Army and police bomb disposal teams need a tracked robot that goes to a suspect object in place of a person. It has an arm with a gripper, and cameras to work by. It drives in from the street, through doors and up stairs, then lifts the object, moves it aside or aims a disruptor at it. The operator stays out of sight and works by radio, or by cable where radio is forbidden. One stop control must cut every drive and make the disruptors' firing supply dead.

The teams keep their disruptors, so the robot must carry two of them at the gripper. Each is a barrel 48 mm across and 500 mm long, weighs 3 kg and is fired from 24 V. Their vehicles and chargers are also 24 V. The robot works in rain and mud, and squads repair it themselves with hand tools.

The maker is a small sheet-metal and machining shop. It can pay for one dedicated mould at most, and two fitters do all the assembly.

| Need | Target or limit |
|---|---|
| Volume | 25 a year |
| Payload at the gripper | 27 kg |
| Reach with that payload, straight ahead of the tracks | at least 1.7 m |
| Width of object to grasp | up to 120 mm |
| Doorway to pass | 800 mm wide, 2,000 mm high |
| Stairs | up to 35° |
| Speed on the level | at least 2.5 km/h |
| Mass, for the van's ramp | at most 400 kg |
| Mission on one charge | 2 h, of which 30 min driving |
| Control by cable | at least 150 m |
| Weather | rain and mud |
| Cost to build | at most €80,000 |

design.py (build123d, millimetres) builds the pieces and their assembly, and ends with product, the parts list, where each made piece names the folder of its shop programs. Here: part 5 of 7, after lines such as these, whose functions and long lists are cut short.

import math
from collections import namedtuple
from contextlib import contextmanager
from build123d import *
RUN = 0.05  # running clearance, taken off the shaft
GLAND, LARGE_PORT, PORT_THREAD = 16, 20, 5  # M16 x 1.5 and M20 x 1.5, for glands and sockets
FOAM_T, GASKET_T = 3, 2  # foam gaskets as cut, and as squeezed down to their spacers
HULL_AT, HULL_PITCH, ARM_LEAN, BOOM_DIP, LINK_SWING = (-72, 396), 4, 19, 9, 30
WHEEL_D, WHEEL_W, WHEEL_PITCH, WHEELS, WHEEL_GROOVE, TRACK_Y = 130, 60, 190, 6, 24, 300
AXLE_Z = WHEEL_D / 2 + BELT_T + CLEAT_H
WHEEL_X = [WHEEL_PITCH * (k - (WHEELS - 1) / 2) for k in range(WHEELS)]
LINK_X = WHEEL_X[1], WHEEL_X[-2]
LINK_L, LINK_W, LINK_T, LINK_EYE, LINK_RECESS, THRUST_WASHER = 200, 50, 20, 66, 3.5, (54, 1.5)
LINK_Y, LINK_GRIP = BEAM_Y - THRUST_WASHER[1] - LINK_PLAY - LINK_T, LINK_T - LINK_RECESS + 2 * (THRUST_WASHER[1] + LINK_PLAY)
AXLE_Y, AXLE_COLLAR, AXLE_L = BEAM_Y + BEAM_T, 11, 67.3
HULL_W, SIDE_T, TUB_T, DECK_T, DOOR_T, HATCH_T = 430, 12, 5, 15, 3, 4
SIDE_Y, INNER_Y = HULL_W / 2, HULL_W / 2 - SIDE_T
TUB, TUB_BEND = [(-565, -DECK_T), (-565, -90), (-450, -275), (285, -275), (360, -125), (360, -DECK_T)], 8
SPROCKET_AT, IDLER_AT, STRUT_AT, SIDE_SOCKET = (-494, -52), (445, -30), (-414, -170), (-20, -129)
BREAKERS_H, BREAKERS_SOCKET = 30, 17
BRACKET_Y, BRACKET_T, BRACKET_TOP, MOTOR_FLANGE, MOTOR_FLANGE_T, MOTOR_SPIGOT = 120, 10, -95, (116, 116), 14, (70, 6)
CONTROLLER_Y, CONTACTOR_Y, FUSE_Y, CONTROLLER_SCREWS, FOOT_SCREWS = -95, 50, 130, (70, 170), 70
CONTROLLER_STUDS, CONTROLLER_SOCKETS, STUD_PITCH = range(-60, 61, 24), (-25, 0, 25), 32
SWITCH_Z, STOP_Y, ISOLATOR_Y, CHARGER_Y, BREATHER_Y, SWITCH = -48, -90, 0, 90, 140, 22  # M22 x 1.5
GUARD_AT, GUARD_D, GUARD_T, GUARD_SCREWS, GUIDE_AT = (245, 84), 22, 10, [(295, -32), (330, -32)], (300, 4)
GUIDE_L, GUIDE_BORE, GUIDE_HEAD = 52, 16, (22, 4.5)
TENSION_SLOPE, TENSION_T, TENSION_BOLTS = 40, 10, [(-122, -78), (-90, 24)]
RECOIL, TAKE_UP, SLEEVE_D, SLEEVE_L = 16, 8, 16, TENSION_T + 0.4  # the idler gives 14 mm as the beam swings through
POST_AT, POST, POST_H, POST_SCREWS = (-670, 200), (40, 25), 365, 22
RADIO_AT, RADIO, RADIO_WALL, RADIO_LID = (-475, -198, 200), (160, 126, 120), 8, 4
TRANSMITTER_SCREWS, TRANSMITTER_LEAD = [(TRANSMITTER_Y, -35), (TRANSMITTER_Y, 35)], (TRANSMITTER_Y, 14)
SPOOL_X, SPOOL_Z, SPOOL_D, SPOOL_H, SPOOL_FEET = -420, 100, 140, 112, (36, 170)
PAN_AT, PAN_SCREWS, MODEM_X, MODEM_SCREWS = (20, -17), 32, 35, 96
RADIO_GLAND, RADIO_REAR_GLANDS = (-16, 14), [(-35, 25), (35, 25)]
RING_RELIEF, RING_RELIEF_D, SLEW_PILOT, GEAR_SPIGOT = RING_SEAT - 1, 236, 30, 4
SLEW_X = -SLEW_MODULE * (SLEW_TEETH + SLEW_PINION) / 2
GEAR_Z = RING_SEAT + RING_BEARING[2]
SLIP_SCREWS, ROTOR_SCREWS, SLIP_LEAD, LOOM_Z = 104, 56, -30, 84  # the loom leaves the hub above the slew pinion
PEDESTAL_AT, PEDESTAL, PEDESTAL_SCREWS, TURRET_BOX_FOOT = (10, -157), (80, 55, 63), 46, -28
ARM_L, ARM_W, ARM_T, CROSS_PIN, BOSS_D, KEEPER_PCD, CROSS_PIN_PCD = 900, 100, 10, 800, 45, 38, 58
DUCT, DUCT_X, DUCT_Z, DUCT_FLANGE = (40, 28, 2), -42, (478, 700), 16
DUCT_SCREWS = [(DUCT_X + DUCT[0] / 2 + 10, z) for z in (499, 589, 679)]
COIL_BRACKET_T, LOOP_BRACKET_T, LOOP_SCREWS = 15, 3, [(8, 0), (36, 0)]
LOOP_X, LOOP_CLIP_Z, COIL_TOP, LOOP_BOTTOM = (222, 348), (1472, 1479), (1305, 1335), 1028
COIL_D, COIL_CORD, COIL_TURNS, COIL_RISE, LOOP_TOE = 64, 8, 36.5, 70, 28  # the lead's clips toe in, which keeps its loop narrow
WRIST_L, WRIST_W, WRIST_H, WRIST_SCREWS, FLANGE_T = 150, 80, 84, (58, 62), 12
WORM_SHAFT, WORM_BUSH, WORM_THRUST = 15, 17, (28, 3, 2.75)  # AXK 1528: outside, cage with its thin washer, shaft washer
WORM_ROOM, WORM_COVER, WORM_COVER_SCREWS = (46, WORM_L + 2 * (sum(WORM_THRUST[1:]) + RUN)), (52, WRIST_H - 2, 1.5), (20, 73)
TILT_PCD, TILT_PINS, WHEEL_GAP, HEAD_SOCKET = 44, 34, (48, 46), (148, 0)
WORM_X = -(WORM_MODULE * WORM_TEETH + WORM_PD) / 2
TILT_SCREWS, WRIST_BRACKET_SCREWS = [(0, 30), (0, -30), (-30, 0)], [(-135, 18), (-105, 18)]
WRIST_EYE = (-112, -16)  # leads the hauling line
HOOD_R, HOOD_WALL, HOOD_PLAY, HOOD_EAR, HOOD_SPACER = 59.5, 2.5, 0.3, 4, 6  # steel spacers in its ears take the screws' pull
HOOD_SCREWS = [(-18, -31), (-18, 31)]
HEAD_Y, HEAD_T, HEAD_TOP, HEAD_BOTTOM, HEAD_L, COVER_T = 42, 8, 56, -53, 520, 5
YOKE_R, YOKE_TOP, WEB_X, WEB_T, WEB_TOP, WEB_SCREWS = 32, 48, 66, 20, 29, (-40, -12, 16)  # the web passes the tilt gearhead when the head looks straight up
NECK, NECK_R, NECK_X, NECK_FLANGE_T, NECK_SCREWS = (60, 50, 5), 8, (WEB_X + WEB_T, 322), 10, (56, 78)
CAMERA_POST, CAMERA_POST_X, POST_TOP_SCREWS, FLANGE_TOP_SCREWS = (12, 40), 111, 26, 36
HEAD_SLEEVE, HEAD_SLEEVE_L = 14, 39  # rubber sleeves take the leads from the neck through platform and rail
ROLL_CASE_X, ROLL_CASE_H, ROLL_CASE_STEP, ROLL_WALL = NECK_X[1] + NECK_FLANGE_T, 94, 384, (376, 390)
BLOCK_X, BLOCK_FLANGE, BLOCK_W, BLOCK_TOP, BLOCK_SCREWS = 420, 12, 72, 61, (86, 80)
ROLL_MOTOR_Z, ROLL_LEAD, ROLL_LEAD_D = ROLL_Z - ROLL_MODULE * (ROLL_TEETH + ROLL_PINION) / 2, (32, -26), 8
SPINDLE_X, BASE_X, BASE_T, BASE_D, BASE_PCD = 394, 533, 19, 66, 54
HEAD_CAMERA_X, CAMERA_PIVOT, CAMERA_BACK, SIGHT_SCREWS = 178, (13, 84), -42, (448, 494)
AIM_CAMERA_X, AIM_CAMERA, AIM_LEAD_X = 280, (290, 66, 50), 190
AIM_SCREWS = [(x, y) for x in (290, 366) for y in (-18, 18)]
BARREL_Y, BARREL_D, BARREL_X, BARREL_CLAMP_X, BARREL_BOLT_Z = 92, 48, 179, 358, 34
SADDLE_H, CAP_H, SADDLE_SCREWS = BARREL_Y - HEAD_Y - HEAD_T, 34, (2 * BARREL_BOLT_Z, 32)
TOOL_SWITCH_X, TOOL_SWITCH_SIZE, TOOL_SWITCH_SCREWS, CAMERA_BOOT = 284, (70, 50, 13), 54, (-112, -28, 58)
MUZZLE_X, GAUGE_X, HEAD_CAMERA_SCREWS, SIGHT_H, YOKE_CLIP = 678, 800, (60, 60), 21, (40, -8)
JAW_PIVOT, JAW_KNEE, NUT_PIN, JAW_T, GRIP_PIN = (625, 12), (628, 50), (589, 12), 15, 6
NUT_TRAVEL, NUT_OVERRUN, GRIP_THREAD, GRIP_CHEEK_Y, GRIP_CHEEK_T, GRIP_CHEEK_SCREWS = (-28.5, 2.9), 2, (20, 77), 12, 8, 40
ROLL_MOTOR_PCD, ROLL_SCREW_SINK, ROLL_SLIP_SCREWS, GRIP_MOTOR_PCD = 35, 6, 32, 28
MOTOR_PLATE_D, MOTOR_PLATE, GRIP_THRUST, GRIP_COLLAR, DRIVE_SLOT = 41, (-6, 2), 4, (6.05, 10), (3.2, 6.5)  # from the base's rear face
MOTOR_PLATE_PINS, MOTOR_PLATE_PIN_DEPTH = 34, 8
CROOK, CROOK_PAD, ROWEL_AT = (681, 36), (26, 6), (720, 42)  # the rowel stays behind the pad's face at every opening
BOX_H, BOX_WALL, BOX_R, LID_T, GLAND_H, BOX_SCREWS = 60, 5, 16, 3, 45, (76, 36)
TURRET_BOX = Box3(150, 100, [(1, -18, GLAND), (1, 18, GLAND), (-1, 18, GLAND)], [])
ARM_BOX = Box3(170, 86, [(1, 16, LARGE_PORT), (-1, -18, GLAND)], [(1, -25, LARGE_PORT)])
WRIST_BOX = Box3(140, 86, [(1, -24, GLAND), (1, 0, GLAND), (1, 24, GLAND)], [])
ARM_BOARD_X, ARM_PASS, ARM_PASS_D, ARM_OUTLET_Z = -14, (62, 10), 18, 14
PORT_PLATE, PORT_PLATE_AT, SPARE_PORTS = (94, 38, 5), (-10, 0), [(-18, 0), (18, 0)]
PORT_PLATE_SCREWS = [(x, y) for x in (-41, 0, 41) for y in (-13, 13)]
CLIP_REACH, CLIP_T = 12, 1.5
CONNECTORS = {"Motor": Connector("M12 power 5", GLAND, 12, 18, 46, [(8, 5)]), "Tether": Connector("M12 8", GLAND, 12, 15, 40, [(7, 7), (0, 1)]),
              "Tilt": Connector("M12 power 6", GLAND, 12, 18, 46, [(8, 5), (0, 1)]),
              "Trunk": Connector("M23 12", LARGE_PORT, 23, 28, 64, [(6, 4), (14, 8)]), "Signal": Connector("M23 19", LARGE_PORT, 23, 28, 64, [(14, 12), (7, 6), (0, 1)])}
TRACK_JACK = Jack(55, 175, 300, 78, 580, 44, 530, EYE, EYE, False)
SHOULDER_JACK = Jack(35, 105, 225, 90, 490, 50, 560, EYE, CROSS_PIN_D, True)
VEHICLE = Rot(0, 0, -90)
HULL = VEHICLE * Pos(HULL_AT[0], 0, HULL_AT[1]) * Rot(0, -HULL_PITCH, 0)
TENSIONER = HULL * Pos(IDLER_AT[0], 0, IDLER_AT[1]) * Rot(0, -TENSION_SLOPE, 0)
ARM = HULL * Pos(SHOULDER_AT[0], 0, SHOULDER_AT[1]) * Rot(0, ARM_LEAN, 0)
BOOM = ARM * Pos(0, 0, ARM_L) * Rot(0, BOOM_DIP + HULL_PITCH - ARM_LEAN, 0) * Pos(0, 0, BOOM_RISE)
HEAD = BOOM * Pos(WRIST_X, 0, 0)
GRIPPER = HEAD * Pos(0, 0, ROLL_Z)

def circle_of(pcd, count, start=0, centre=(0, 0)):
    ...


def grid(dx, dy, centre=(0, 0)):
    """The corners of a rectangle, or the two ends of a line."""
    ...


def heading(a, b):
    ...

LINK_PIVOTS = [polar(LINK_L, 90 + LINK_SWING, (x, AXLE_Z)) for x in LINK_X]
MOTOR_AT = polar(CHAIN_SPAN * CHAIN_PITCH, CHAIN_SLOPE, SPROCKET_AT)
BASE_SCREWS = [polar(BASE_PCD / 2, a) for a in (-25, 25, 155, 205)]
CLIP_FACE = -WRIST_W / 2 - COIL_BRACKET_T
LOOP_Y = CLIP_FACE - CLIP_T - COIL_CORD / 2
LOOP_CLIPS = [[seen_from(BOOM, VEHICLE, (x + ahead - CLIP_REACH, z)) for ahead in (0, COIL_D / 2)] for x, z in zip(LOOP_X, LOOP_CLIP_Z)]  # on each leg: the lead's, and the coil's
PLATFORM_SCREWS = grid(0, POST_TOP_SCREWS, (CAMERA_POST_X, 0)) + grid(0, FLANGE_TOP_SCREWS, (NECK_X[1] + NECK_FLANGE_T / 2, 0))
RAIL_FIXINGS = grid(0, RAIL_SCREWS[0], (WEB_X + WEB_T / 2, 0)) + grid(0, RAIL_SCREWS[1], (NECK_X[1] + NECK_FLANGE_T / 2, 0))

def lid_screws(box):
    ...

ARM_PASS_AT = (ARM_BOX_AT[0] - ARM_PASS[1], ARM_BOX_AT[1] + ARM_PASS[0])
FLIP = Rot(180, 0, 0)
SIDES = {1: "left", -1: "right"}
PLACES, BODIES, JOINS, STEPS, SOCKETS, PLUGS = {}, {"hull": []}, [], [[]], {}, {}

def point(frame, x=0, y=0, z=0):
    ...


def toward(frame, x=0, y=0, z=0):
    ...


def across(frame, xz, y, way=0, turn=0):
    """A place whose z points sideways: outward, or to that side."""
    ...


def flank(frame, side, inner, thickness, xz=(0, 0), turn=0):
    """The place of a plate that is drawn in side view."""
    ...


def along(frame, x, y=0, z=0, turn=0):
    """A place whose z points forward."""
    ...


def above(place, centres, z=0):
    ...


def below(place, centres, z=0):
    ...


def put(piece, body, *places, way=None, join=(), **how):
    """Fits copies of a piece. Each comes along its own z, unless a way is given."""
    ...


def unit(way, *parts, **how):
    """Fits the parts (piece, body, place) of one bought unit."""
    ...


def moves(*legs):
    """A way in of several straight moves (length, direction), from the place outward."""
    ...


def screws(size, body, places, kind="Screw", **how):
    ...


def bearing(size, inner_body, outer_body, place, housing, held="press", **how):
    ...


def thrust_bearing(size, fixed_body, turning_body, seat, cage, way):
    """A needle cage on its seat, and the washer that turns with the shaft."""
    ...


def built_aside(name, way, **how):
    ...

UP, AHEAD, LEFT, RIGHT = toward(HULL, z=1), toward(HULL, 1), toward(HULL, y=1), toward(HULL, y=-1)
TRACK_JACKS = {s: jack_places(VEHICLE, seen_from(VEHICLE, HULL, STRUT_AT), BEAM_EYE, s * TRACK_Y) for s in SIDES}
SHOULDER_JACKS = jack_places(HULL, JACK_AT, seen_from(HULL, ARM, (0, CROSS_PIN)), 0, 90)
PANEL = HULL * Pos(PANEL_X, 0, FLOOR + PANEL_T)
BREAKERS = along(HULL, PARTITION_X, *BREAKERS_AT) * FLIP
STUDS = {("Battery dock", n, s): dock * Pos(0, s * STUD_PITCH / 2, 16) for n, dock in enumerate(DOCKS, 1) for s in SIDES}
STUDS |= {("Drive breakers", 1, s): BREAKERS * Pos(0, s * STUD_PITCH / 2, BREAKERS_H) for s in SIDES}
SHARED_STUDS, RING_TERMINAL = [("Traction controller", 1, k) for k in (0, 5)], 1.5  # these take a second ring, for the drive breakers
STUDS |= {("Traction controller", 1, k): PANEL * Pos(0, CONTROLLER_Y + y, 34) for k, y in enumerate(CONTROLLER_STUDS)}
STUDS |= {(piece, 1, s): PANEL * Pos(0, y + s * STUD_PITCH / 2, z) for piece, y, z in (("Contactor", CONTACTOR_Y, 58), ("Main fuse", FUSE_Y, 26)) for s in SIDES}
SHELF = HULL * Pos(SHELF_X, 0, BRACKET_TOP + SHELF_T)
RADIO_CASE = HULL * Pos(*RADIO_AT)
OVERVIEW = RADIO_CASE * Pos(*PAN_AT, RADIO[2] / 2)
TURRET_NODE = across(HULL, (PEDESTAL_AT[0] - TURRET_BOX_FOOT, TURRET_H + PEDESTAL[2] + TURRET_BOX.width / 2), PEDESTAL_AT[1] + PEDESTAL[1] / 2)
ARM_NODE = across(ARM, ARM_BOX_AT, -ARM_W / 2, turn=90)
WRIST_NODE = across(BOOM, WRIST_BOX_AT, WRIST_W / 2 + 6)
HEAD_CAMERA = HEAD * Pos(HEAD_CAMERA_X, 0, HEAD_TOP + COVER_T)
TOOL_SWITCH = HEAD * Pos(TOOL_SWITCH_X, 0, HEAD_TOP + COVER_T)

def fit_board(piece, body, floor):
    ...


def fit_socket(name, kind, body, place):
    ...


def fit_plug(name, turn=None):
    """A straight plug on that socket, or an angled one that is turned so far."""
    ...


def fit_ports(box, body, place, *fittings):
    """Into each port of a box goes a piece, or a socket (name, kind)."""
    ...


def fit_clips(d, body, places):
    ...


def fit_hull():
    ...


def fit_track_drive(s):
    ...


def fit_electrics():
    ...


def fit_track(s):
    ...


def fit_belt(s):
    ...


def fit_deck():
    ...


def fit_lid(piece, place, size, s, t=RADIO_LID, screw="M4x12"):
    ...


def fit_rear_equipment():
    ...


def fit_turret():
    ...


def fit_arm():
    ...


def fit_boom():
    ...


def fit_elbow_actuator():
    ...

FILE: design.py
def fit_wrist():
    body, worm = "Wrist body-1", HEAD * Pos(WORM_X, 0, 0)
    put("Bush 25x16", "inner boom", *[across(HEAD, (0, 0), s * WRIST_W / 2) for s in SIDES], join=("press", body))
    for end in (worm, worm * FLIP):
        put("Bush 15x10", "inner boom", end * Pos(0, 0, WRIST_H / 2 - 10.5), join=("press", body), travel=12)
        thrust_bearing(15, "inner boom", "worm", end * Pos(0, 0, -WORM_ROOM[1] / 2), WORM_THRUST[1], LEFT)
    put("Tilt worm", "worm", worm, way=LEFT)
    with built_aside("wrist box", LEFT):
        put("Wrist box bracket", "inner boom", flank(BOOM, 1, WRIST_W / 2, 6))
        put("Wrist box", "inner boom", WRIST_NODE)
        put("Washer M5", "inner boom", *below(WRIST_NODE, grid(*BOX_SCREWS), -6))
        screws("M5x12", "inner boom", below(WRIST_NODE, grid(*BOX_SCREWS), -7), "Button screw")
        fit_board("Drive board", "inner boom", WRIST_NODE * Pos(0, 0, BOX_WALL))
        fit_ports(WRIST_BOX, "inner boom", WRIST_NODE, "Gland", "Gland", ("tilt motor", "Tilt"))
    put("Eye bolt", "inner boom", across(HEAD, WRIST_EYE, -WRIST_W / 2), travel=15)
    put("Coil bracket", "inner boom", flank(BOOM, -1, WRIST_W / 2, COIL_BRACKET_T))
    screws("M6x25", "inner boom", [across(HEAD, p, CLIP_FACE) for p in WRIST_BRACKET_SCREWS])
    screws("M6x16", "inner boom", [across(HEAD, p, WRIST_W / 2 + 6) for p in WRIST_BRACKET_SCREWS])
    fit_clips(8, "inner boom", [across(BOOM, p, CLIP_FACE, turn=BOOM_DIP - 90 - toe) for p, toe in zip(LOOP_CLIPS[1], (LOOP_TOE, 0))])


def fit_gripper():
    forward, back, base = toward(HEAD, 1), toward(HEAD, -1), along(GRIPPER, BASE_X)
    with built_aside("gripper", forward):
        palm = put("Gripper base", "spindle", base)
        put("Spring pin 3x12", "spindle", *below(base, grid(MOTOR_PLATE_PINS, 0), MOTOR_PLATE_PIN_DEPTH), join=("press", palm), travel=15)
        thrust_bearing(10, "spindle", "grip screw", base * Pos(0, 0, GRIP_COLLAR[1] + GRIP_THRUST + RUN) * FLIP, GRIP_THRUST - 1, back)
        put("Grip screw", "grip screw", base, way=back, travel=75)
        nut = put("Grip nut", "grip nut", across(GRIPPER, (NUT_PIN[0], 0), 0, -1), way=forward)
        frames = (("upper", GRIPPER), ("lower", GRIPPER * FLIP))
        for name, frame in frames:
            put("Dowel 6x40", "grip nut", across(frame, NUT_PIN, -20, 1), join=("press", nut))
            link = lambda s: put("Jaw link", f"{name} link", across(frame, NUT_PIN, s * (JAW_T / 2 + 0.2), turn=heading(NUT_PIN, JAW_KNEE)))
            first = link(-1)
            pin = put("Dowel 6x24", f"{name} link", across(frame, JAW_KNEE, -12, 1), join=("press", first))
            with built_aside(f"{name} jaw", toward(frame, y=1)):
                jaw = put("Jaw", f"{name} jaw", across(frame, (0, 0), JAW_T / 2, -1))
                put("Jaw pad", f"{name} jaw", frame * Pos(735, 0, 14) * FLIP, join=("glue", jaw))
                put("Crook pad", f"{name} jaw", frame * Pos(CROOK[0], 0, CROOK[1]) * FLIP, join=("glue", jaw))
            JOINS.append([link(1), pin, "press"])
        cheeks = [put("Gripper cheek", "spindle", flank(GRIPPER, s, GRIP_CHEEK_Y, GRIP_CHEEK_T), way=toward(HEAD, y=s)) for s in SIDES]
        screws("M4x16", "spindle", below(base, grid(2 * GRIP_CHEEK_Y + GRIP_CHEEK_T, GRIP_CHEEK_SCREWS), BASE_T - 8))
        for name, frame in frames:
            put("Jaw spacer", "spindle", *[across(frame, JAW_PIVOT, s * GRIP_CHEEK_Y, -s) for s in SIDES], way=forward)
            put("Dowel 8x40", "spindle", across(frame, JAW_PIVOT, -20, 1), join=("press", *cheeks))
        thrust_bearing(12, "spindle", "grip screw", base * Pos(0, 0, MOTOR_PLATE[1]), GRIP_THRUST - 1, back)
        with built_aside("grip drive", back):
            _, output = unit(back, ("Grip motor", "spindle", base * Pos(0, 0, MOTOR_PLATE[0])), ("Grip motor shaft", "grip screw", base))
            put("Spring pin 3x12", "grip screw", across(base, (0, -1), -6, 1), join=("press", output))
            put("Grip motor plate", "spindle", base)
            screws("M3x10", "spindle", above(base, grid(0, GRIP_MOTOR_PCD), MOTOR_PLATE[1] - 3.5))
    screws("M4x30", "spindle", above(base, BASE_SCREWS, BASE_T))
    rowel = across(GRIPPER, ROWEL_AT, -JAW_T / 2)
    put("Jaw rowel", "upper jaw", rowel)
    screws("M5x14", "upper jaw", [rowel * Pos(0, 0, 3)], "Button screw")


def fit_head():
    forward, back, up = toward(HEAD, 1), toward(HEAD, -1), toward(HEAD, z=1)
    outside = HEAD_Y + HEAD_T
    wheel = put("Tilt wheel", "head", across(HEAD, (0, 0), 0, -1), way=forward, travel=100)
    with built_aside("head", forward):
        block = put("Roll block", "head", along(HEAD, BLOCK_X))
        put("Roll spacer", "head", along(GRIPPER, BLOCK_X + 7), join=("glue", block), travel=100)  # retaining compound
        rings = [bearing(61809, "spindle", "head", p, block) for p in (along(GRIPPER, BLOCK_X + 7) * FLIP, along(GRIPPER, HEAD_L - 7))]
        spindle = put("Roll spindle", "spindle", along(GRIPPER, 0), join=("press", *rings), travel=130)
        motor = along(HEAD, BLOCK_X + BLOCK_FLANGE, 0, ROLL_MOTOR_Z, -90) * FLIP
        unit(forward, ("Roll motor", "head", motor), ("Roll motor shaft", "roll pinion", motor), travel=140)
        screws("M4x12", "head", above(motor, circle_of(ROLL_MOTOR_PCD, 4, 45), BLOCK_FLANGE - ROLL_SCREW_SINK), "Button screw")
        pinion = put("Roll pinion", "roll pinion", motor * Pos(0, 0, 23))
        put("Spring pin 4x20", "roll pinion", across(motor, (0, 18), -10, 1), join=("press", pinion))
        gear = along(GRIPPER, BLOCK_X - 21, turn=-90)
        put("Roll gear", "spindle", gear, way=back)
        put("Spring pin 5x10", "spindle", *[across(gear, (0, 15), s * 18) for s in SIDES], join=("press", spindle), travel=12)
        put("Circlip 45", "spindle", gear * Pos(0, 0, -1.9), way=back, join=("snap", spindle))
        plug = put("Spindle plug", "spindle", along(GRIPPER, SPINDLE_X), way=back, join=("press", spindle))
        put("Cable sleeve 8", "head", along(HEAD, BLOCK_X, *ROLL_LEAD), way=back, join=("press", block), travel=14)
        with built_aside("roll case", back):
            wall = along(GRIPPER, ROLL_WALL[0])
            put("Roll case", "head", along(HEAD, 0))
            _, rotor = unit(back, ("Roll slip ring", "head", wall), ("Roll slip ring rotor", "spindle", wall * Pos(0, 0, -20)), travel=80)
            screws("M3x12", "head", below(wall, grid(ROLL_SLIP_SCREWS, 0), -3))
            JOINS.append([rotor, plug, "press"])
        screws("M6x25", "head", above(along(HEAD, BLOCK_X), grid(*BLOCK_SCREWS), BLOCK_FLANGE))
        with built_aside("neck", back):
            neck = put("Head neck", "head", along(HEAD, 0))
            put("Yoke web", "head", along(HEAD, WEB_X), way=back, join=("weld", neck))  # TIG
            put("Neck flange", "head", along(HEAD, NECK_X[1]), join=("weld", neck))
            put("Camera post", "head", along(HEAD, CAMERA_POST_X - CAMERA_POST[0] / 2), way=up, join=("weld", neck))
            put("Cable sleeve 14", "head", *above(HEAD, [(HEAD_CAMERA_X, 0), (TOOL_SWITCH_X, 0)], HEAD_TOP + COVER_T - HEAD_SLEEVE_L),
                *below(HEAD, [(AIM_LEAD_X, 0)], HEAD_BOTTOM - COVER_T + HEAD_SLEEVE_L), join=("press", neck), travel=12)
        screws("M6x25", "head", below(along(HEAD, NECK_X[1]), grid(*NECK_SCREWS)))
        for s in SIDES:
            put("Head plate", "head", flank(HEAD, s, HEAD_Y, HEAD_T), way=toward(HEAD, y=s))
            screws("M8x20", "head", [across(HEAD, (WEB_X + WEB_T / 2, z), s * outside) for z in WEB_SCREWS])
    axle = across(HEAD, (0, 0), 0, -1)
    flange = put("Tilt shaft", "head", axle, travel=105)
    screws("M6x14", "head", above(axle, circle_of(TILT_PCD, 4, 45), outside + 6))
    put("Spring pin 8x14", "head", *above(axle, grid(TILT_PCD, 0), HEAD_Y), join=("press", flange, "Head plate-2"), travel=16)  # they take the torque
    put("Spring pin 6x44", "head", *above(HEAD, grid(0, TILT_PINS), -22), join=("press", wheel), travel=46)
    for half in (HEAD, HEAD * FLIP):
        put("Wheel hood", "inner boom", half)
        put("Spacer M4x4", "inner boom", *above(half, HOOD_SCREWS, WRIST_H / 2), travel=6)
        screws("M4x12", "inner boom", above(half, HOOD_SCREWS, WRIST_H / 2 + HOOD_EAR), "Button screw")
    fit_clips(5, "head", [across(HEAD, YOKE_CLIP, -outside, turn=-90)])


def fit_tilt_motor():
    worm = HEAD * Pos(WORM_X, 0, 0)
    motor = worm * Pos(0, 0, WRIST_H / 2)
    unit(toward(HEAD, z=1), ("Tilt gearhead", "inner boom", motor), ("Tilt motor", "inner boom", motor), ("Tilt motor shaft", "worm", worm), travel=90)
    screws("M5x60", "inner boom", above(motor, TILT_SCREWS, 52))
    put("Spring pin 4x20", "worm", across(worm, (0, 20.5), -10, 1), join=("press", "Tilt worm-1"))
    for s in SIDES:
        cover = across(worm, (0, 0), s * WRIST_W / 2)
        put("Worm cover", "inner boom", cover)
        screws("M4x8", "inner boom", above(cover, grid(*WORM_COVER_SCREWS), WORM_COVER[2]), "Button screw")


def fit_head_covers():
    up, down = toward(HEAD, z=1), toward(HEAD, z=-1)
    with built_aside("aiming camera", down):
        put("Bottom cover", "head", HEAD * Pos(0, 0, HEAD_BOTTOM - COVER_T))
        put("Aiming camera", "head", HEAD * Pos(AIM_CAMERA_X, 0, 0), way=down)
        screws("M5x12", "head", above(HEAD, AIM_SCREWS, HEAD_BOTTOM), "Button screw")
    screws("M4x12", "head", below(HEAD, RAIL_FIXINGS, HEAD_BOTTOM - COVER_T), "Button screw")
    put("Sight rail", "head", across(HEAD, (0, BLOCK_TOP), 5, -1), way=up)
    screws("M4x30", "head", above(HEAD, [(x, 0) for x in SIGHT_SCREWS], BLOCK_TOP + SIGHT_H))
    with built_aside("head camera", up):
        put("Top cover", "head", HEAD * Pos(0, 0, HEAD_TOP))
        unit(up, ("Head camera base", "head", HEAD_CAMERA), *[(piece, "head camera pan", HEAD_CAMERA) for piece in ("Head camera tower", "Head lamp", "Head camera gaiter")],
             ("Head camera", "head camera", HEAD_CAMERA * Pos(CAMERA_BACK, 0, CAMERA_PIVOT[1])))
        put("Tool switch", "head", TOOL_SWITCH, travel=10)
        screws("M4x12", "head", below(HEAD_CAMERA, grid(*HEAD_CAMERA_SCREWS), -COVER_T) + below(TOOL_SWITCH, grid(TOOL_SWITCH_SCREWS, 0), -COVER_T), "Button screw")
    screws("M4x12", "head", above(HEAD, PLATFORM_SCREWS, HEAD_TOP + COVER_T), "Button screw")
    fit_socket("head", "Signal", "head", across(HEAD, HEAD_SOCKET, NECK[0] / 2))


def fit_tools():
    for s in SIDES:
        out, bolts = toward(HEAD, y=s), grid(0, 2 * BARREL_BOLT_Z, (BARREL_CLAMP_X, 0))
        saddle = put("Barrel saddle", "head", along(HEAD, BARREL_CLAMP_X, s * BARREL_Y, turn=90 * s), way=out)
        screws("M6x45", "head", [across(HEAD, p, s * (BARREL_Y - 7)) for p in grid(*SADDLE_SCREWS[::-1], (BARREL_CLAMP_X, 0))])
        barrel = put("Tool barrel", "head", along(HEAD, 0, s * BARREL_Y), way=out, join=("clamp", saddle))
        put("Barrel cap", "head", along(HEAD, BARREL_CLAMP_X, s * BARREL_Y, turn=-90 * s), way=out, join=("clamp", barrel))
        screws("M8x55", "head", [across(HEAD, p, s * (BARREL_Y + CAP_H)) for p in bolts], "Washer bolt")
        muzzle = along(HEAD, MUZZLE_X, s * BARREL_Y)
        collar = put("Gauge collar", "head", muzzle)
        screws("M5x5", "head", [across(muzzle, (0, -18), 26)], "Set screw")
        blade = put("Gauge blade", "head", across(HEAD, (MUZZLE_X, 0), s * BARREL_Y + 3, -1), way=toward(HEAD, 1), join=("glue", collar))
        put("Gauge paddle", "head", along(HEAD, GAUGE_X - 6, s * BARREL_Y), join=("glue", blade))


def plug_arm_in():
    fit_plug("shoulder actuator", -90)
    fit_plug("elbow actuator")
    duct = across(ARM, (0, 0), -ARM_W / 2)
    put("Arm duct", "arm", duct, path=moves((1, RIGHT), (20, toward(ARM, z=1)), (120, RIGHT)))
    screws("M4x8", "arm", above(duct, DUCT_SCREWS, DUCT[2]), "Button screw")
    for name in ("shoulder loop", "telescope motor", "boom lead", "tilt motor"):
        fit_plug(name)
    fit_plug("head", 180)
    put("Loop coil", "inner boom", VEHICLE * Pos(0, LOOP_Y, 0), in_place="wound", join=("clamp", "Cable clip 8-5", "Cable clip 8-7"))  # turn by turn onto the lead, and its tails into their clips


def close_boxes():
    for name, box, body, place in (("Turret", TURRET_BOX, "turret", TURRET_NODE), ("Arm", ARM_BOX, "arm", ARM_NODE), ("Wrist", WRIST_BOX, "inner boom", WRIST_NODE)):
        put(f"{name} box gasket", body, place * Pos(0, 0, BOX_H), join=("glue", f"{name} box-1"))
        put("Spacer M4", body, *above(place, lid_screws(box), BOX_H), travel=5)
        put(f"{name} box lid", body, place * Pos(0, 0, BOX_H + GASKET_T))
        screws("M4x12", body, above(place, lid_screws(box), BOX_H + GASKET_T + LID_T), "Button screw")
    ports = ARM_NODE * Pos(*PORT_PLATE_AT, BOX_H + GASKET_T + LID_T)
    put("Port plate", "arm", ports)
    screws("M4x8", "arm", above(ports, PORT_PLATE_SCREWS, PORT_PLATE[2]), "Button screw")
    put("Blanking plug", "arm", *above(ports, SPARE_PORTS, PORT_PLATE[2]))
    fit_lid("Radio lid", RADIO_CASE, RADIO, -1)


def fit_robot():
    fit_hull()
    for s in SIDES:
        fit_track_drive(s)
    fit_electrics()
    fit_deck()
    for s in SIDES:
        fit_track(s)
        fit_belt(s)
    fit_turret()
    fit_rear_equipment()
    fit_arm()
    fit_boom()
    fit_elbow_actuator()
    fit_wrist()
    fit_head()
    fit_tilt_motor()
    fit_gripper()
    fit_head_covers()
    fit_tools()
    plug_arm_in()
    close_boxes()


def copies(piece, shape):
    return [place * shape for place in PLACES[piece]]


# ---------------------------------------------------------------- motion
def joint(kind, name, on, moves, place, axis, span=None):
    return {"name": name, "type": kind, "on": on, "moves": moves, "at": point(place), "axis": axis, **({"range": list(span)} if span else {})}


def hinge(name, on, moves, place, span=None, axis=LEFT):
    return joint("hinge", name, on, moves, place, axis, span)


def jack_joints(name, on, places, swing, stroke):
    return [hinge(f"{name} actuator swing", on, f"{name} actuator", places[0], swing),
            joint("slide", f"{name} stroke", f"{name} actuator", f"{name} rod", places[0], toward(places[0], 1), stroke)]


def track_joints(s):
    name, y = SIDES[s], s * (LINK_Y + LINK_T / 2)
    return [hinge(f"{name} track", "hull", f"{name} sprocket", across(HULL, SPROCKET_AT, s * SIDE_Y)),
            hinge(f"{name} motor", "hull", f"{name} motor", across(HULL, MOTOR_AT, s * BRACKET_Y)),
            {**joint("slide", f"{name} tensioner", "hull", f"{name} idler slide", across(TENSIONER, TENSION_BOLTS[1], s * (AXLE_Y - TENSION_T / 2)), toward(TENSIONER, 1), (-RECOIL, 0)), "holds_by": "load"},
            hinge(f"{name} idler", f"{name} idler slide", f"{name} idler", across(HULL, IDLER_AT, s * TRACK_Y)),
            hinge(f"{name} belt guide", "hull", f"{name} belt guide", across(HULL, GUIDE_AT, s * (SIDE_Y + GUARD_T + GUIDE_L / 2))),
            hinge(f"{name} geometry", "hull", f"{name} front link", across(VEHICLE, LINK_PIVOTS[1], y), (0, 2 * LINK_SWING)),  # all that wheels, rod and belt have room for
            hinge(f"{name} rear link", "hull", f"{name} rear link", across(VEHICLE, LINK_PIVOTS[0], y), (0, 2 * LINK_SWING)),
            hinge(f"{name} beam", f"{name} front link", f"{name} beam", across(VEHICLE, (LINK_X[1], AXLE_Z), y), (-2 * LINK_SWING, 0)),
            *[hinge(f"{name} wheel {k + 1}", f"{name} beam", f"{name} wheel {k + 1}", across(VEHICLE, (x, AXLE_Z), s * TRACK_Y)) for k, x in enumerate(WHEEL_X)],
            *jack_joints(name, "hull", TRACK_JACKS[s], (-1, 3), (-201, 1))]


def jaw_joints(name, frame):
    axis = toward(frame, y=-1)
    return [hinge(f"{name} jaw", "spindle", f"{name} jaw", across(frame, JAW_PIVOT, 0, 1), (-6, 40), axis),
            hinge(f"{name} link", "grip nut", f"{name} link", across(frame, NUT_PIN, 0, 1), (-9, 1), axis)]


def loop(first, second, place):
    return {"between": [first, second], "at": point(place), "axis": LEFT}


def drive(name, fixed, moving, rated, peak, speed):
    return {"joint": name, "by": [fixed, moving], "rated": rated, "peak": peak, "speed": speed, "brake": True}


# ---------------------------------------------------------------- wiring
# Rails: 24 V from two 12 V packs, 125 A breaker, contactor: traction controller and drive breakers.
#        24 V from the drive breakers, each board on a pair of its own: hull 25 A, turret 15 A, arm 25 A, wrist 15 A.
#        24 V, 10 A breaker, master switch: main board and contactor coil. All breakers reset themselves, and no motor hangs on this one.
#        12 V, 5 A behind a 4 A fuse on the bus, of which logic and fixed cameras take 0.7 A, and 12 V, 2 A for radios and tether (1.2 A), from the main board's converters.
# Traction controller: both track motors by power leads, 58 A each, their brakes and encoders by feedback leads.
# Main board: stop button in series with the contactor's coil, which cuts all drives and the tool switch; tilt sensor; CAN to controller, modem, tether and drive boards.
#             It reads the stop button too. The fixed cameras' pictures stay on.
# Drive board 1 (hull, 23 A): left and right track actuators, slew motor, overview and rear cameras.
# Drive board 2 (turret, 14 A): shoulder actuator, driving camera. Drive board 3 (arm, 21 A): elbow actuator, telescope motor.
# Drive board 4 (wrist, 13 A by the boom lead): tilt, roll and grip motors, head and aiming cameras, tool switch.
# All motors may run at once. Each bridge limits its motor's current, and each lead also carries the position sensor that ends its travel.
# The leads' amps are without end: the arm's actuators draw their 14 A for a quarter of the time at most.
# The tilt and roll motors' brakes, the tool switch and the cameras' pan and tilt heads hang on a 4 A fuse of their board's 24 V: when the drives are cut, the brakes fall in, and tools and heads are dead.
# CAN and video run in screened twisted pairs, each screen earthed at one end.
# A bundle is blocked with adhesive-lined sleeve where a gland or a plug's seal closes on it
THICK, THIN, POWER, SUPPLY, SENSOR, EXPOSED, SIGNAL = "AWG12 PTFE", "AWG14 PTFE", "AWG18 silicone", "AWG20 PTFE", "AWG22 PTFE", "AWG22 silicone", "AWG24 PTFE"
PAIR, PAIR_D = "2x0.14 screened twisted pair, PTFE robot cable", 2.3
BOOM_CABLE, BOOM_CABLE_D = "2x2.5 + 2x0.5 + 2x2x0.14 screened PUR robot cable", 8
CAN_PAIR = [("CANH", "yellow", 0.1), ("CANL", "green", 0.1)]
CAMERA_CABLE = [{"kind": "camera cable", "d": 7, "from": "a", "to": "b", "amps": 1}]
HULL_BUS, BUS = ([("+12V", f"{SUPPLY} orange", amps), ("GND", f"{SUPPLY} black", amps), ("VIDEO", "white", 0.1), ("VRTN", "grey", 0.1), *CAN_PAIR] for amps in (2.5, 1.5))  # beyond the hull, the driving and aiming cameras draw on its 12 V
LINK = [("RADIO", f"{SIGNAL} orange", 1), ("GND", f"{SIGNAL} black", 1), *BUS[2:]]
FEEDS = {name: [("+24V", f"{size} red", amps), ("GND", f"{size} black", amps)] for name, size, amps in (("hull", THICK, 23), ("turret", THIN, 14), ("arm", THICK, 21), ("wrist", THIN, 13))}
FEEDBACK = [("BRAKE+", "red", 1), ("BRAKE-", "blue", 1), ("+5V", "orange", 0.1), ("A", "white", 0.1), ("B", "grey", 0.1), ("GND", "black", 0.1)]
CONTACT_AMPS = {"J3": 13, "J4": 13, "J5": 13, "J8": 23}  # on a drive board: Mini-Fit Plus HCS and Mega-Fit


def motor_lead(n, amps=8, brake=True):
    return [(f"M{n}A", f"{POWER} brown", amps), ("BRAKE" if brake else None, f"{SENSOR} red", 0.5), (f"M{n}B", f"{POWER} blue", amps),
            ("+3V3", f"{SENSOR} orange", 0.1), (f"POS{n}", f"{SENSOR} white", 0.1), ("GND", f"{SENSOR} black", 0.5)]

def camera_lead(n):
    return [("+12V", f"{SIGNAL} orange", 1), ("GND", f"{SIGNAL} black", 1), (f"VIDEO{n}", "white", 0.1), ("GND", "grey", 0.1), *CAN_PAIR]


def panning_camera_lead(n):
    """Its 24 V goes dead with the drives."""
    return [("BRAKE", f"{SIGNAL} red", 1), *camera_lead(n)[1:]]


def fixed_camera_lead(n):
    return [(net, kind.replace(SIGNAL, EXPOSED), amps) for net, kind, amps in camera_lead(n)[:4]]


def used(cores):
    return [core for core in cores if core[0]]


def plug(board, ref, **more):
    return {"board": f"Drive board-{board}" if board else "Main board-1", "ref": ref, "keyed": "numbered yellow sleeve", **({"amps": CONTACT_AMPS[ref]} if board and ref in CONTACT_AMPS else {}), **more}


def threaded_plug(board, ref):
    """Its crimped contacts pass a gland, and then click into the housing."""
    return plug(board, ref, fitted_in_place=True)


def lead(copy, frame, at, out, by="lead", row=None):
    return {"on": copy, "by": by, "at": point(frame, *at), "out": toward(frame, *out), **({"row": toward(frame, *row)} if row else {})}


def socket_back(name):
    kind, copy, _, place = SOCKETS[name]
    cups = [point(place, *p, -PORT_THREAD) for ring in CONNECTORS[kind].cups for p in circle_of(*ring)]
    return {**lead(copy, place, (0, 0, -PORT_THREAD), (0, 0, -1), "solder"), "pins": {str(n): p for n, p in enumerate(cups, 1)}}


def stud(piece, n, which, out, rings_under=0):
    return lead(f"{piece}-{n}", STUDS[piece, n, which], (0, 0, rings_under * RING_TERMINAL), out, "ring M6", (0, 0, 1))


def gland(frame, *near):
    glands = [(f"{piece}-{n}", place) for piece in ("Gland", "Small gland", "Camera gland") for n, place in enumerate(PLACES[piece], 1)]
    name, place = min(glands, key=lambda item: math.dist(point(item[1]), point(frame, *near)))
    return {"by": name, "at": point(place, z=12), "along": toward(place, z=1)}


def clip(d, n):
    place = PLACES[f"Cable clip {d}"][n - 1]
    return {"by": f"Cable clip {d}-{n}", "at": point(place, 0, CLIP_REACH, d / 2 + CLIP_T), "along": toward(place, 1)}


def breakout(frame, at, way, **how):
    return {**how, "at": point(frame, *at), "along": toward(frame, *way)}


def run(start, length, end, frame=None, *through):
    return [start, length, *[point(frame, *p) for p in through], end]


def sleeved(*words):
    return {"via": run(*words), "cover": "sleeve"}


def twisted(*words):
    return {"via": run(*words), "cover": "twisted"}


def wires(cores, start, end, first=1, second=1):
    """Cores from one end's pins to the other's, counted from first and second; a core without a net leaves a pin of the first empty."""
    pins = [n for n, core in enumerate(cores, first) if core[0]]
    return [[net, f"{start}.{n}", f"{end}.{k}", kind, amps] for k, (n, (net, kind, amps)) in enumerate(zip(pins, used(cores)), second)]


def cable(kind, d, cores):
    (start, _), (end, _) = [pin.split(".") for pin in cores[0][1:3]]
    return {"kind": kind, "d": d, "from": start, "to": end, "cores": [[net, a.split(".")[1], b.split(".")[1], colour, amps] for net, a, b, colour, amps in cores]}


def harness(name, after, ends, holds, runs, cores, cables=()):
    """Cores that name only a colour lie two by two in screened pairs."""
    paired = [core for core in cores if " " not in core[3]]
    return {"name": name, "after": after, "ends": ends, "holds": holds, "runs": runs, "wires": [core for core in cores if core not in paired],
            "cables": [*[cable(PAIR, PAIR_D, pair) for pair in zip(paired[::2], paired[1::2])], *cables]}


def link(name, after, a, b, cores, *runs, **holds):
    """A harness from end a to end b."""
    return harness(name, after, {"a": a, "b": b}, holds, list(runs), wires(cores, "a", "b"))


def jacketed(name, after, a, b, kind, d, cores, way):
    """A harness of one round cable."""
    return harness(name, after, {"a": a, "b": b}, {}, [way], [], [cable(kind, d, wires([(net, wire.split()[-1], amps) for net, wire, amps in cores], "a", "b"))])


def plugged_motor(name, board, n, amps, inside, motor, outside, flange=None, brake=False):
    """A motor's way: from its bridge to a socket in the wall, and from the plug on that to the motor. A socket in a flange is soldered to its cable before that goes on."""
    cores, after = motor_lead(n, amps, brake), PLUGS[name]["drawn"]
    cups = {**socket_back(name), **({"after": SOCKETS[name][1]} if flange else {})}
    ends = f"{name.capitalize()} socket", flange or after, plug(board, f"J{2 + n}"), cups
    yield jacketed(*ends, "5x1 PUR cable", 6.5, cores, inside) if flange else link(*ends, cores, inside)
    yield link(name.capitalize(), after, PLUGS[name], motor, used(cores), outside)


def power_cables():
    after, back, ahead, left, right = "Battery-2", (-1, 0, 0), (1, 0, 0), (0, 1, 0), (0, -1, 0)
    heavy = lambda net, colour, amps=120: [(net, f"25 mm2 silicone {colour}", amps)]
    yield link("Battery link", after, stud("Battery dock", 1, 1, left), stud("Battery dock", 2, -1, right), heavy("MID", "blue"), run("a", 152, "b"))
    yield link("Battery plus", after, stud("Battery dock", 2, 1, left), stud("Main fuse", 1, 1, left), heavy("BAT", "red"), run("a", 160, "b"))
    yield link("Battery minus", after, stud("Battery dock", 1, -1, right), stud("Traction controller", 1, 0, ahead), heavy("GND", "black"), run("a", 134, "b"))
    yield link("Fuse to contactor", after, stud("Main fuse", 1, -1, back), stud("Contactor", 1, 1, back), heavy("FUSED", "red"), run("a", 120, "b", PANEL, (-56, 90, 44)))
    yield link("Contactor to controller", after, stud("Contactor", 1, -1, back), stud("Traction controller", 1, 5, back), heavy("DRIVES", "red"), run("a", 125, "b"))
    yield link("Breakers plus", after, stud("Traction controller", 1, 5, (1, 2, 0), 1), stud("Drive breakers", 1, 1, left), heavy("DRIVES", "red", 71), run("a", 175, "b"))
    yield link("Breakers minus", after, stud("Traction controller", 1, 0, right, 1), stud("Drive breakers", 1, -1, back), heavy("GND", "black", 71), run("a", 265, "b", HULL, (-50, -190, -170)))
    for n, (s, name), lengths in zip((1, 2), SIDES.items(), ((210, 212, 250), (90, 88, 155))):
        motor, cap = f"Traction motor-{n}", HULL * Pos(MOTOR_AT[0] + 255, s * (BRACKET_Y - 58), MOTOR_AT[1])
        for k, (pole, colour) in enumerate((("plus", "brown"), ("minus", "blue"))):
            yield link(f"{name.title()} motor {pole}", after, lead(motor, cap, (0, 20 * k - 34, -16) if s < 0 else (0, 20 * k + 4, 12 - 14 * k), ahead), stud("Traction controller", 1, 2 + s + k, back),
                       [(f"{name} {pole}".upper(), f"16 mm2 silicone {colour}", 58)], run("a", lengths[k], "b"))
        socket = lead("Traction controller-1", PANEL, (30, CONTROLLER_Y + CONTROLLER_SOCKETS[2 - n], 34), (0, 0, 1), "Micro-Fit 2x3", (0, 1, 0))
        yield jacketed(f"{name.title()} motor feedback", after, lead(motor, cap, (0, 0, 30), ahead), {**socket, "keyed": "numbered yellow sleeve"}, "6x0.25 PUR cable", 5, FEEDBACK, run("a", lengths[2], "b"))


def hull_wiring():
    after, wall = "Guard bar-1", HULL * Pos(TUB[0][0], 0, SWITCH_Z)
    yield harness("Hull loom", "Drive board-1", {
        "supply": plug(0, "J1"), "coils": plug(0, "J3"), "can": plug(0, "J4"),
        "fuse": lead("Main fuse-1", PANEL, (13, FUSE_Y, 26), (0, 0, 1)), "contactor": lead("Contactor-1", PANEL, (16, CONTACTOR_Y, 58), (0, 0, 1)),
        "ground": lead("Traction controller-1", PANEL, (30, CONTROLLER_Y + 48, 34), (0, 0, 1)),
        "controller": lead("Traction controller-1", PANEL, (30, CONTROLLER_Y + CONTROLLER_SOCKETS[2], 34), (0, 0, 1), "Micro-Fit 2x3", (0, 1, 0)),
        "stop": lead("Stop button-1", wall, (36, STOP_Y, 0), (1, 0, 0)), "switch": lead("Isolator-1", wall, (24, ISOLATOR_Y, 0), (1, 0, 0)),
        "charger": lead("Charging socket-1", wall, (20, CHARGER_Y, 0), (1, 0, 0))},
        {"back": breakout(SHELF, (-110, 0, 12), (1, 0, 0)), "rear": clip(7, 1), "boards": breakout(SHELF, (-5, 0, 12), (1, 0, 0)), "front": clip(7, 2),
         "panel": breakout(HULL, (-120, 0, -125), (1, 0, 0))},
        [run("supply", 85, "boards"), run("coils", 75, "boards"), run("can", 85, "boards"), sleeved("boards", 92, "front"), sleeved("front", 155, "panel", HULL, (-215, 0, -112)),
         run("panel", 215, "fuse"), run("panel", 140, "contactor"), run("panel", 165, "ground"), run("panel", 170, "controller"),
         sleeved("boards", 72, "rear"), sleeved("rear", 46, "back"), run("back", 148, "stop"), run("back", 115, "switch"), run("back", 150, "charger")],
        [["AUX", "fuse.1", "switch.1", "AWG16 silicone red", 8], ["VBAT", "switch.3", "supply.1", "AWG16 silicone red", 3], ["GND", "ground.1", "supply.3", "AWG16 silicone black", 8],
         ["AUX", "charger.1", "switch.2", f"{POWER} red", 8], ["GND", "charger.2", "supply.4", f"{POWER} black", 8],
         ["CONTROL", "coils.1", "stop.1", f"{SIGNAL} red", 1], ["SAFE", "coils.2", "stop.2", f"{SIGNAL} yellow", 1],
         ["SAFE", "coils.3", "contactor.1", f"{SIGNAL} yellow", 1], ["COIL", "coils.4", "contactor.2", f"{SIGNAL} blue", 1],
         *wires([*CAN_PAIR, ("GND", f"{SIGNAL} grey", 0.1)], "can", "controller")])
    yield link("Hull bus", after, plug(0, "J2"), plug(1, "J1"), HULL_BUS, run("a", 160, "b"))
    for n, (s, name) in enumerate(SIDES.items(), 1):
        yield from plugged_motor(f"{name} track actuator", 1, n, 8, run("a", 453 if s > 0 else 548, "b", HULL, (-270, s * 125, -45), (-160, s * 183, -105), (-50, s * 170, -125)),
                                 lead(f"Track actuator-{n}", TRACK_JACKS[s][0], (TRACK_JACK.motor_to, 0, TRACK_JACK.offset), (1, 0, 0)), sleeved("a", 110, "b"), f"@{name} actuator socket")
    # The slew motor has no brake, so its plug's brake pin feeds the overview camera's head
    yield harness("Slew motor", "Hatch gasket-1", {"a": plug(1, "J5"), "b": lead("Slew motor-1", HULL, (SLEW_X - 31, 100, -DECK_T - 44), (-1, 0, 0)), "hatch": socket_back("radio")}, {},
                  [sleeved("a", 145, "b"), run("a", 240, "hatch")], [*wires(motor_lead(3, 7, False), "a", "b"), ["BRAKE", "a.2", "hatch.9", f"{SENSOR} red", 1]])
    yield harness("Drive feeds", "Turret hub-1", {
        "breakers": {**lead("Drive breakers-1", BREAKERS, (BREAKERS_SOCKET, 0, BREAKERS_H), (0, 0, 1), "Mega-Fit 2x4", (0, 1, 0)), "amps": CONTACT_AMPS["J8"]},
        "power": plug(1, "J8"), "bus": plug(1, "J2"), "ring": lead("Turret slip ring-1", HULL, (SLIP_LEAD, 0, RING_RELIEF), (0, 0, -1))},
        {"board": breakout(SHELF, (60, 10, 58), (1, -0.7, 0)), "deck": clip(8, 1), "fork": breakout(HULL, (-115, -58, -45), (1, 0, -0.4))},
        [run("power", 100, "board"), run("bus", 70, "board"), sleeved("board", 155, "deck"), sleeved("deck", 57, "fork"), run("fork", 80, "breakers"), run("fork", 140, "ring", HULL, (-60, -20, -50))],
        [*wires(FEEDS["hull"], "breakers", "power"), *wires(FEEDS["turret"] + FEEDS["arm"] + FEEDS["wrist"], "breakers", "ring", 3), *wires(BUS, "bus", "ring", 1, 7)])


def radio_wiring():
    x, z = RADIO[0] / 2, RADIO[2] / 2
    mast, posts, modem = PLACES["Mast"][0], HULL * Pos(POST_AT[0], 0, 0), LINK[4:] + LINK[:2]
    yield harness("Hatch loom", "Hatch gasket-1", {"socket": socket_back("radio"), "radio": plug(0, "J5"), "one": plug(1, "J6"), "two": plug(1, "J7")}, {},
                  [run("radio", 170, "socket"), sleeved("one", 215, "socket"), sleeved("two", 210, "socket")],
                  [*wires(LINK[:4] + modem, "radio", "socket"), *wires(camera_lead(1)[1:], "one", "socket", 2, 10), *wires(fixed_camera_lead(2), "two", "socket", 1, 15)])
    yield harness("Radio loom", PLUGS["radio"]["drawn"], {
        "hatch": {**PLUGS["radio"], "fitted_in_place": True},
        "modem": lead("Radio modem-1", RADIO_CASE, (MODEM_X - 30, -20, 24 - z), (-1, 0, 0), "screw", (0, 1, 0)), "transmitter": lead("Video transmitter-1", RADIO_CASE, (x, *TRANSMITTER_LEAD), (-1, 0, 0), "screw"),
        "overview": lead("Overview base-1", OVERVIEW, (0, 0, 0), (0, 0, -1), "screw"), "camera": lead("Rear camera-1", PLACES["Rear camera"][0], (0, 24, 0), (-1, 0, 0)),
        "whip": lead("Whip aerial-1", PLACES["Whip aerial"][0], (9, 0, 15), (1, 0, 0), "solder"), "radome": lead("Video aerial-1", PLACES["Video aerial"][0], (42, 0, 8), (1, 0, 0), "solder")},
        {"front": gland(RADIO_CASE, x, *RADIO_GLAND), "inside": breakout(RADIO_CASE, (-15, 0, 10), (-1, 0, 0)),
         "right": gland(RADIO_CASE, -x, *RADIO_REAR_GLANDS[0]), "left": gland(RADIO_CASE, -x, *RADIO_REAR_GLANDS[1]),
         "low": breakout(mast, (10, 0, 110), (0, 0, 1), tie="Mast-1"), "high": breakout(mast, (10, 0, 340), (0, 0, 1), tie="Mast-1"),
         "post": breakout(posts, (POST[0] / 2 + 2, POST_AT[1], 290), (0, 0, 1), tie="Rear post-1")},
        [sleeved("hatch", 290, "front", HULL, (-305, -195, 75), (-312, -214, 170)),
         run("front", 111, "inside"), run("inside", 68, "modem"), run("inside", 110, "transmitter"), run("front", 100, "overview"), run("inside", 90, "right"), run("inside", 90, "left"),
         sleeved("right", 220, "camera", HULL, (-625, -245, 195), (-595, -245, 125)), run("left", 300, "low", HULL, (-700, -145, 280)), run("low", 230, "high"), run("high", 145, "radome"),
         run("left", 460, "post", HULL, (-640, 20, 190)), run("post", 105, "whip")],
        [*wires(LINK[:4], "hatch", "transmitter"), *wires(modem, "hatch", "modem", 5), *wires(panning_camera_lead(1), "hatch", "overview", 9), *wires(fixed_camera_lead(2), "hatch", "camera", 15)],
        [{"kind": "coax", "d": 2.5, "from": a, "to": b} for a, b in (("modem", "whip"), ("transmitter", "radome"))])
    yield link("Tether socket", "Hatch gasket-1", plug(0, "J6"), socket_back("tether"), LINK, sleeved("a", 230, "b"))
    yield link("Tether", PLUGS["tether"]["drawn"], PLUGS["tether"], lead("Spool bobbin-1", PLACES["Spool bobbin"][0], (SPOOL_D / 2 + 6, 0, SPOOL_H + 14), (1, 0, 0)), LINK, sleeved("a", 205, "b"))
    zoom = PLACES["Overview camera"][0]
    yield harness("Overview camera", "Overview camera-1", {"a": lead("Overview camera-1", zoom, (12, -38, 60), (-0.1, -0.2, 1)), "b": lead("Overview camera-1", zoom, (30, 28, 56), (0, 0, 1))},
                  {}, [run("a", 235, "b", zoom, (10, -44, 125), (20, -8, 152), (28, 28, 120))], [], CAMERA_CABLE)


def turret_wiring():
    after, x, outward = PLUGS["shoulder loop"]["drawn"], TURRET_BOX.length / 2, FEEDS["arm"] + FEEDS["wrist"]
    # The ring's leads are sleeved and led out through the open hub, and drawn up through the pedestal as the turret is lowered
    yield harness("Turret loom", "Turret hub-1", {
        "ring": lead("Turret slip ring rotor-1", HULL, (0, 0, GEAR_Z), (0, 0, 1)), "power": plug(2, "J8", after=after), "in": plug(2, "J1", after=after),
        "out": {**threaded_plug(2, "J2"), "after": after}, "arm": {**PLUGS["shoulder loop"], "fitted_in_place": True, "after": after}},
        {"foot": breakout(TURRET_NODE, (TURRET_BOX_FOOT, -36, 36), (0, 1, 0.7)), "wall": {**gland(TURRET_NODE, -x, 18, GLAND_H), "after": after}},
        [sleeved("ring", 290, "foot", HULL, (0, -40, LOOM_Z), (0, -110, LOOM_Z), (*PEDESTAL_AT, 110), (*PEDESTAL_AT, 175)), run("foot", 75, "power"), run("foot", 85, "in"), run("foot", 90, "wall"),
         run("out", 70, "wall"), sleeved("wall", 500, "arm", HULL, (-160, -200, 330), (-150, -175, 520))],
        [*wires(FEEDS["turret"], "ring", "power"), *wires(outward, "ring", "arm", 3), *wires(BUS, "ring", "in", 7), *wires(BUS, "out", "arm", 1, 5)])
    yield from plugged_motor("shoulder actuator", 2, 2, 9, run("a", 85, "b"),
                             lead("Shoulder actuator-1", SHOULDER_JACKS[0], (SHOULDER_JACK.gear_from, 0, SHOULDER_JACK.offset + 20), (-1, 0, 0)), sleeved("a", 145, "b", HULL, (170, -145, 128)))
    yield link("Driving camera", after, threaded_plug(2, "J6"), lead("Driving camera-1", PLACES["Driving camera"][0], (22, 0, 11), (-1, 0, 0)), fixed_camera_lead(1),
               run("a", 125, "box"), sleeved("box", 330, "right", HULL, (172, -170, 205), (160, -150, 140), (95, -120, 128)), sleeved("right", 82, "left"), sleeved("left", 105, "b"),
               box=gland(TURRET_NODE, x, 18, GLAND_H), right=clip(5, 1), left=clip(5, 2))


def arm_wiring():
    after = PLUGS["boom lead"]["drawn"]
    yield harness("Arm box loom", after, {"from": socket_back("shoulder loop"), "to": socket_back("boom lead"), "power": plug(3, "J8"), "in": plug(3, "J1"), "out": plug(3, "J2")}, {},
                  [run("from", 55, "power"), run("from", 60, "in"), run("from", 125, "to"), run("out", 85, "to")],
                  [*wires(FEEDS["arm"], "from", "power"), *wires(FEEDS["wrist"], "from", "to", 3), *wires(BUS, "from", "in", 5), *wires(BUS, "out", "to", 1, 3)])
    # It crosses the elbow in an arch, and the telescope in a hanging loop that is a third longer than its clips ever stand apart
    cores = [(net, f"{kind.split()[-1]} {size} mm2" if size else kind, amps) for (net, kind, amps), size in zip(FEEDS["wrist"] + BUS, (2.5, 2.5, 0.5, 0.5, 0, 0, 0, 0))]
    strip = breakout(WRIST_NODE, (52, -24, GLAND_H), (-1, 0, 0), by="strip", body="inner boom")
    yield harness("Boom lead", after, {"arm": PLUGS["boom lead"], "strip": strip, "power": threaded_plug(4, "J8"), "in": threaded_plug(4, "J1")},
                  {"low": clip(8, 2), "top": clip(8, 3), "boom": clip(8, 4), "bracket": clip(8, 6), "box": gland(WRIST_NODE, WRIST_BOX.length / 2, -24, GLAND_H)},
                  [run("arm", 210, "low"), run("low", 148, "top", ARM, (52, -58, 800)), run("top", 345, "boom", BOOM, (-25, -72, -20), (-25, -76, 45), (25, -76, 62)),
                   run("boom", 1125, "bracket", VEHICLE * Pos(0, LOOP_Y, LOOP_BOTTOM), (LOOP_X[0], 0, 60), (sum(LOOP_X) / 2, 0, -60), (LOOP_X[1], 0, 60)),
                   run("bracket", 365, "box", BOOM, (240, -50, 105), (295, -10, 132), (335, 50, 132)), run("box", 30, "strip"), run("strip", 80, "power"), run("strip", 100, "in")],
                  [*wires(FEEDS["wrist"], "strip", "power"), *wires(BUS, "strip", "in", 3)], [cable(BOOM_CABLE, BOOM_CABLE_D, wires(cores, "arm", "strip"))])
    yield link("Elbow actuator", PLUGS["elbow actuator"]["drawn"], threaded_plug(3, "J4"), PLUGS["elbow actuator"], motor_lead(2, 9, False),
               run("a", 135, "box"), sleeved("box", 275, "top", ARM, (DUCT_X, -60, DUCT_Z[1])), sleeved("top", 275, "b", ARM, (95, -95, 800), (90, -105, 870)),
               box=gland(ARM_NODE, ARM_BOX.length / 2, ARM_PASS[1], ARM_OUTLET_Z), top=clip(6, 1))
    yield link("Telescope lead", after, threaded_plug(3, "J5"), PLUGS["telescope motor"], motor_lead(3, 7, False),
               run("a", 195, "plate", ARM_NODE, (*ARM_PASS, 10)), sleeved("plate", 155, "low"), sleeved("low", 152, "high"), sleeved("high", 255, "clamp", ARM, (-20, 85, 860)),
               sleeved("clamp", 345, "band", BOOM, (-60, 50, 75), (-150, 0, 66)), sleeved("band", 100, "b"),
               plate=gland(ARM, ARM_PASS_AT[0], ARM_W / 2, ARM_PASS_AT[1]), low=clip(6, 2), high=clip(6, 3), clamp=clip(6, 4), band=clip(6, 5))
    yield link("Telescope motor", "Telescope motor-1", lead("Telescope motor-1", PLACES["Telescope motor"][0], (0, 0, 178), (0, 0, 1)), socket_back("telescope motor"),
               used(motor_lead(3, 7, False)), run("a", 120, "b", PLACES["Telescope motor"][0], (22, 0, 192), (0, 26, 200), (-22, 0, 206)))
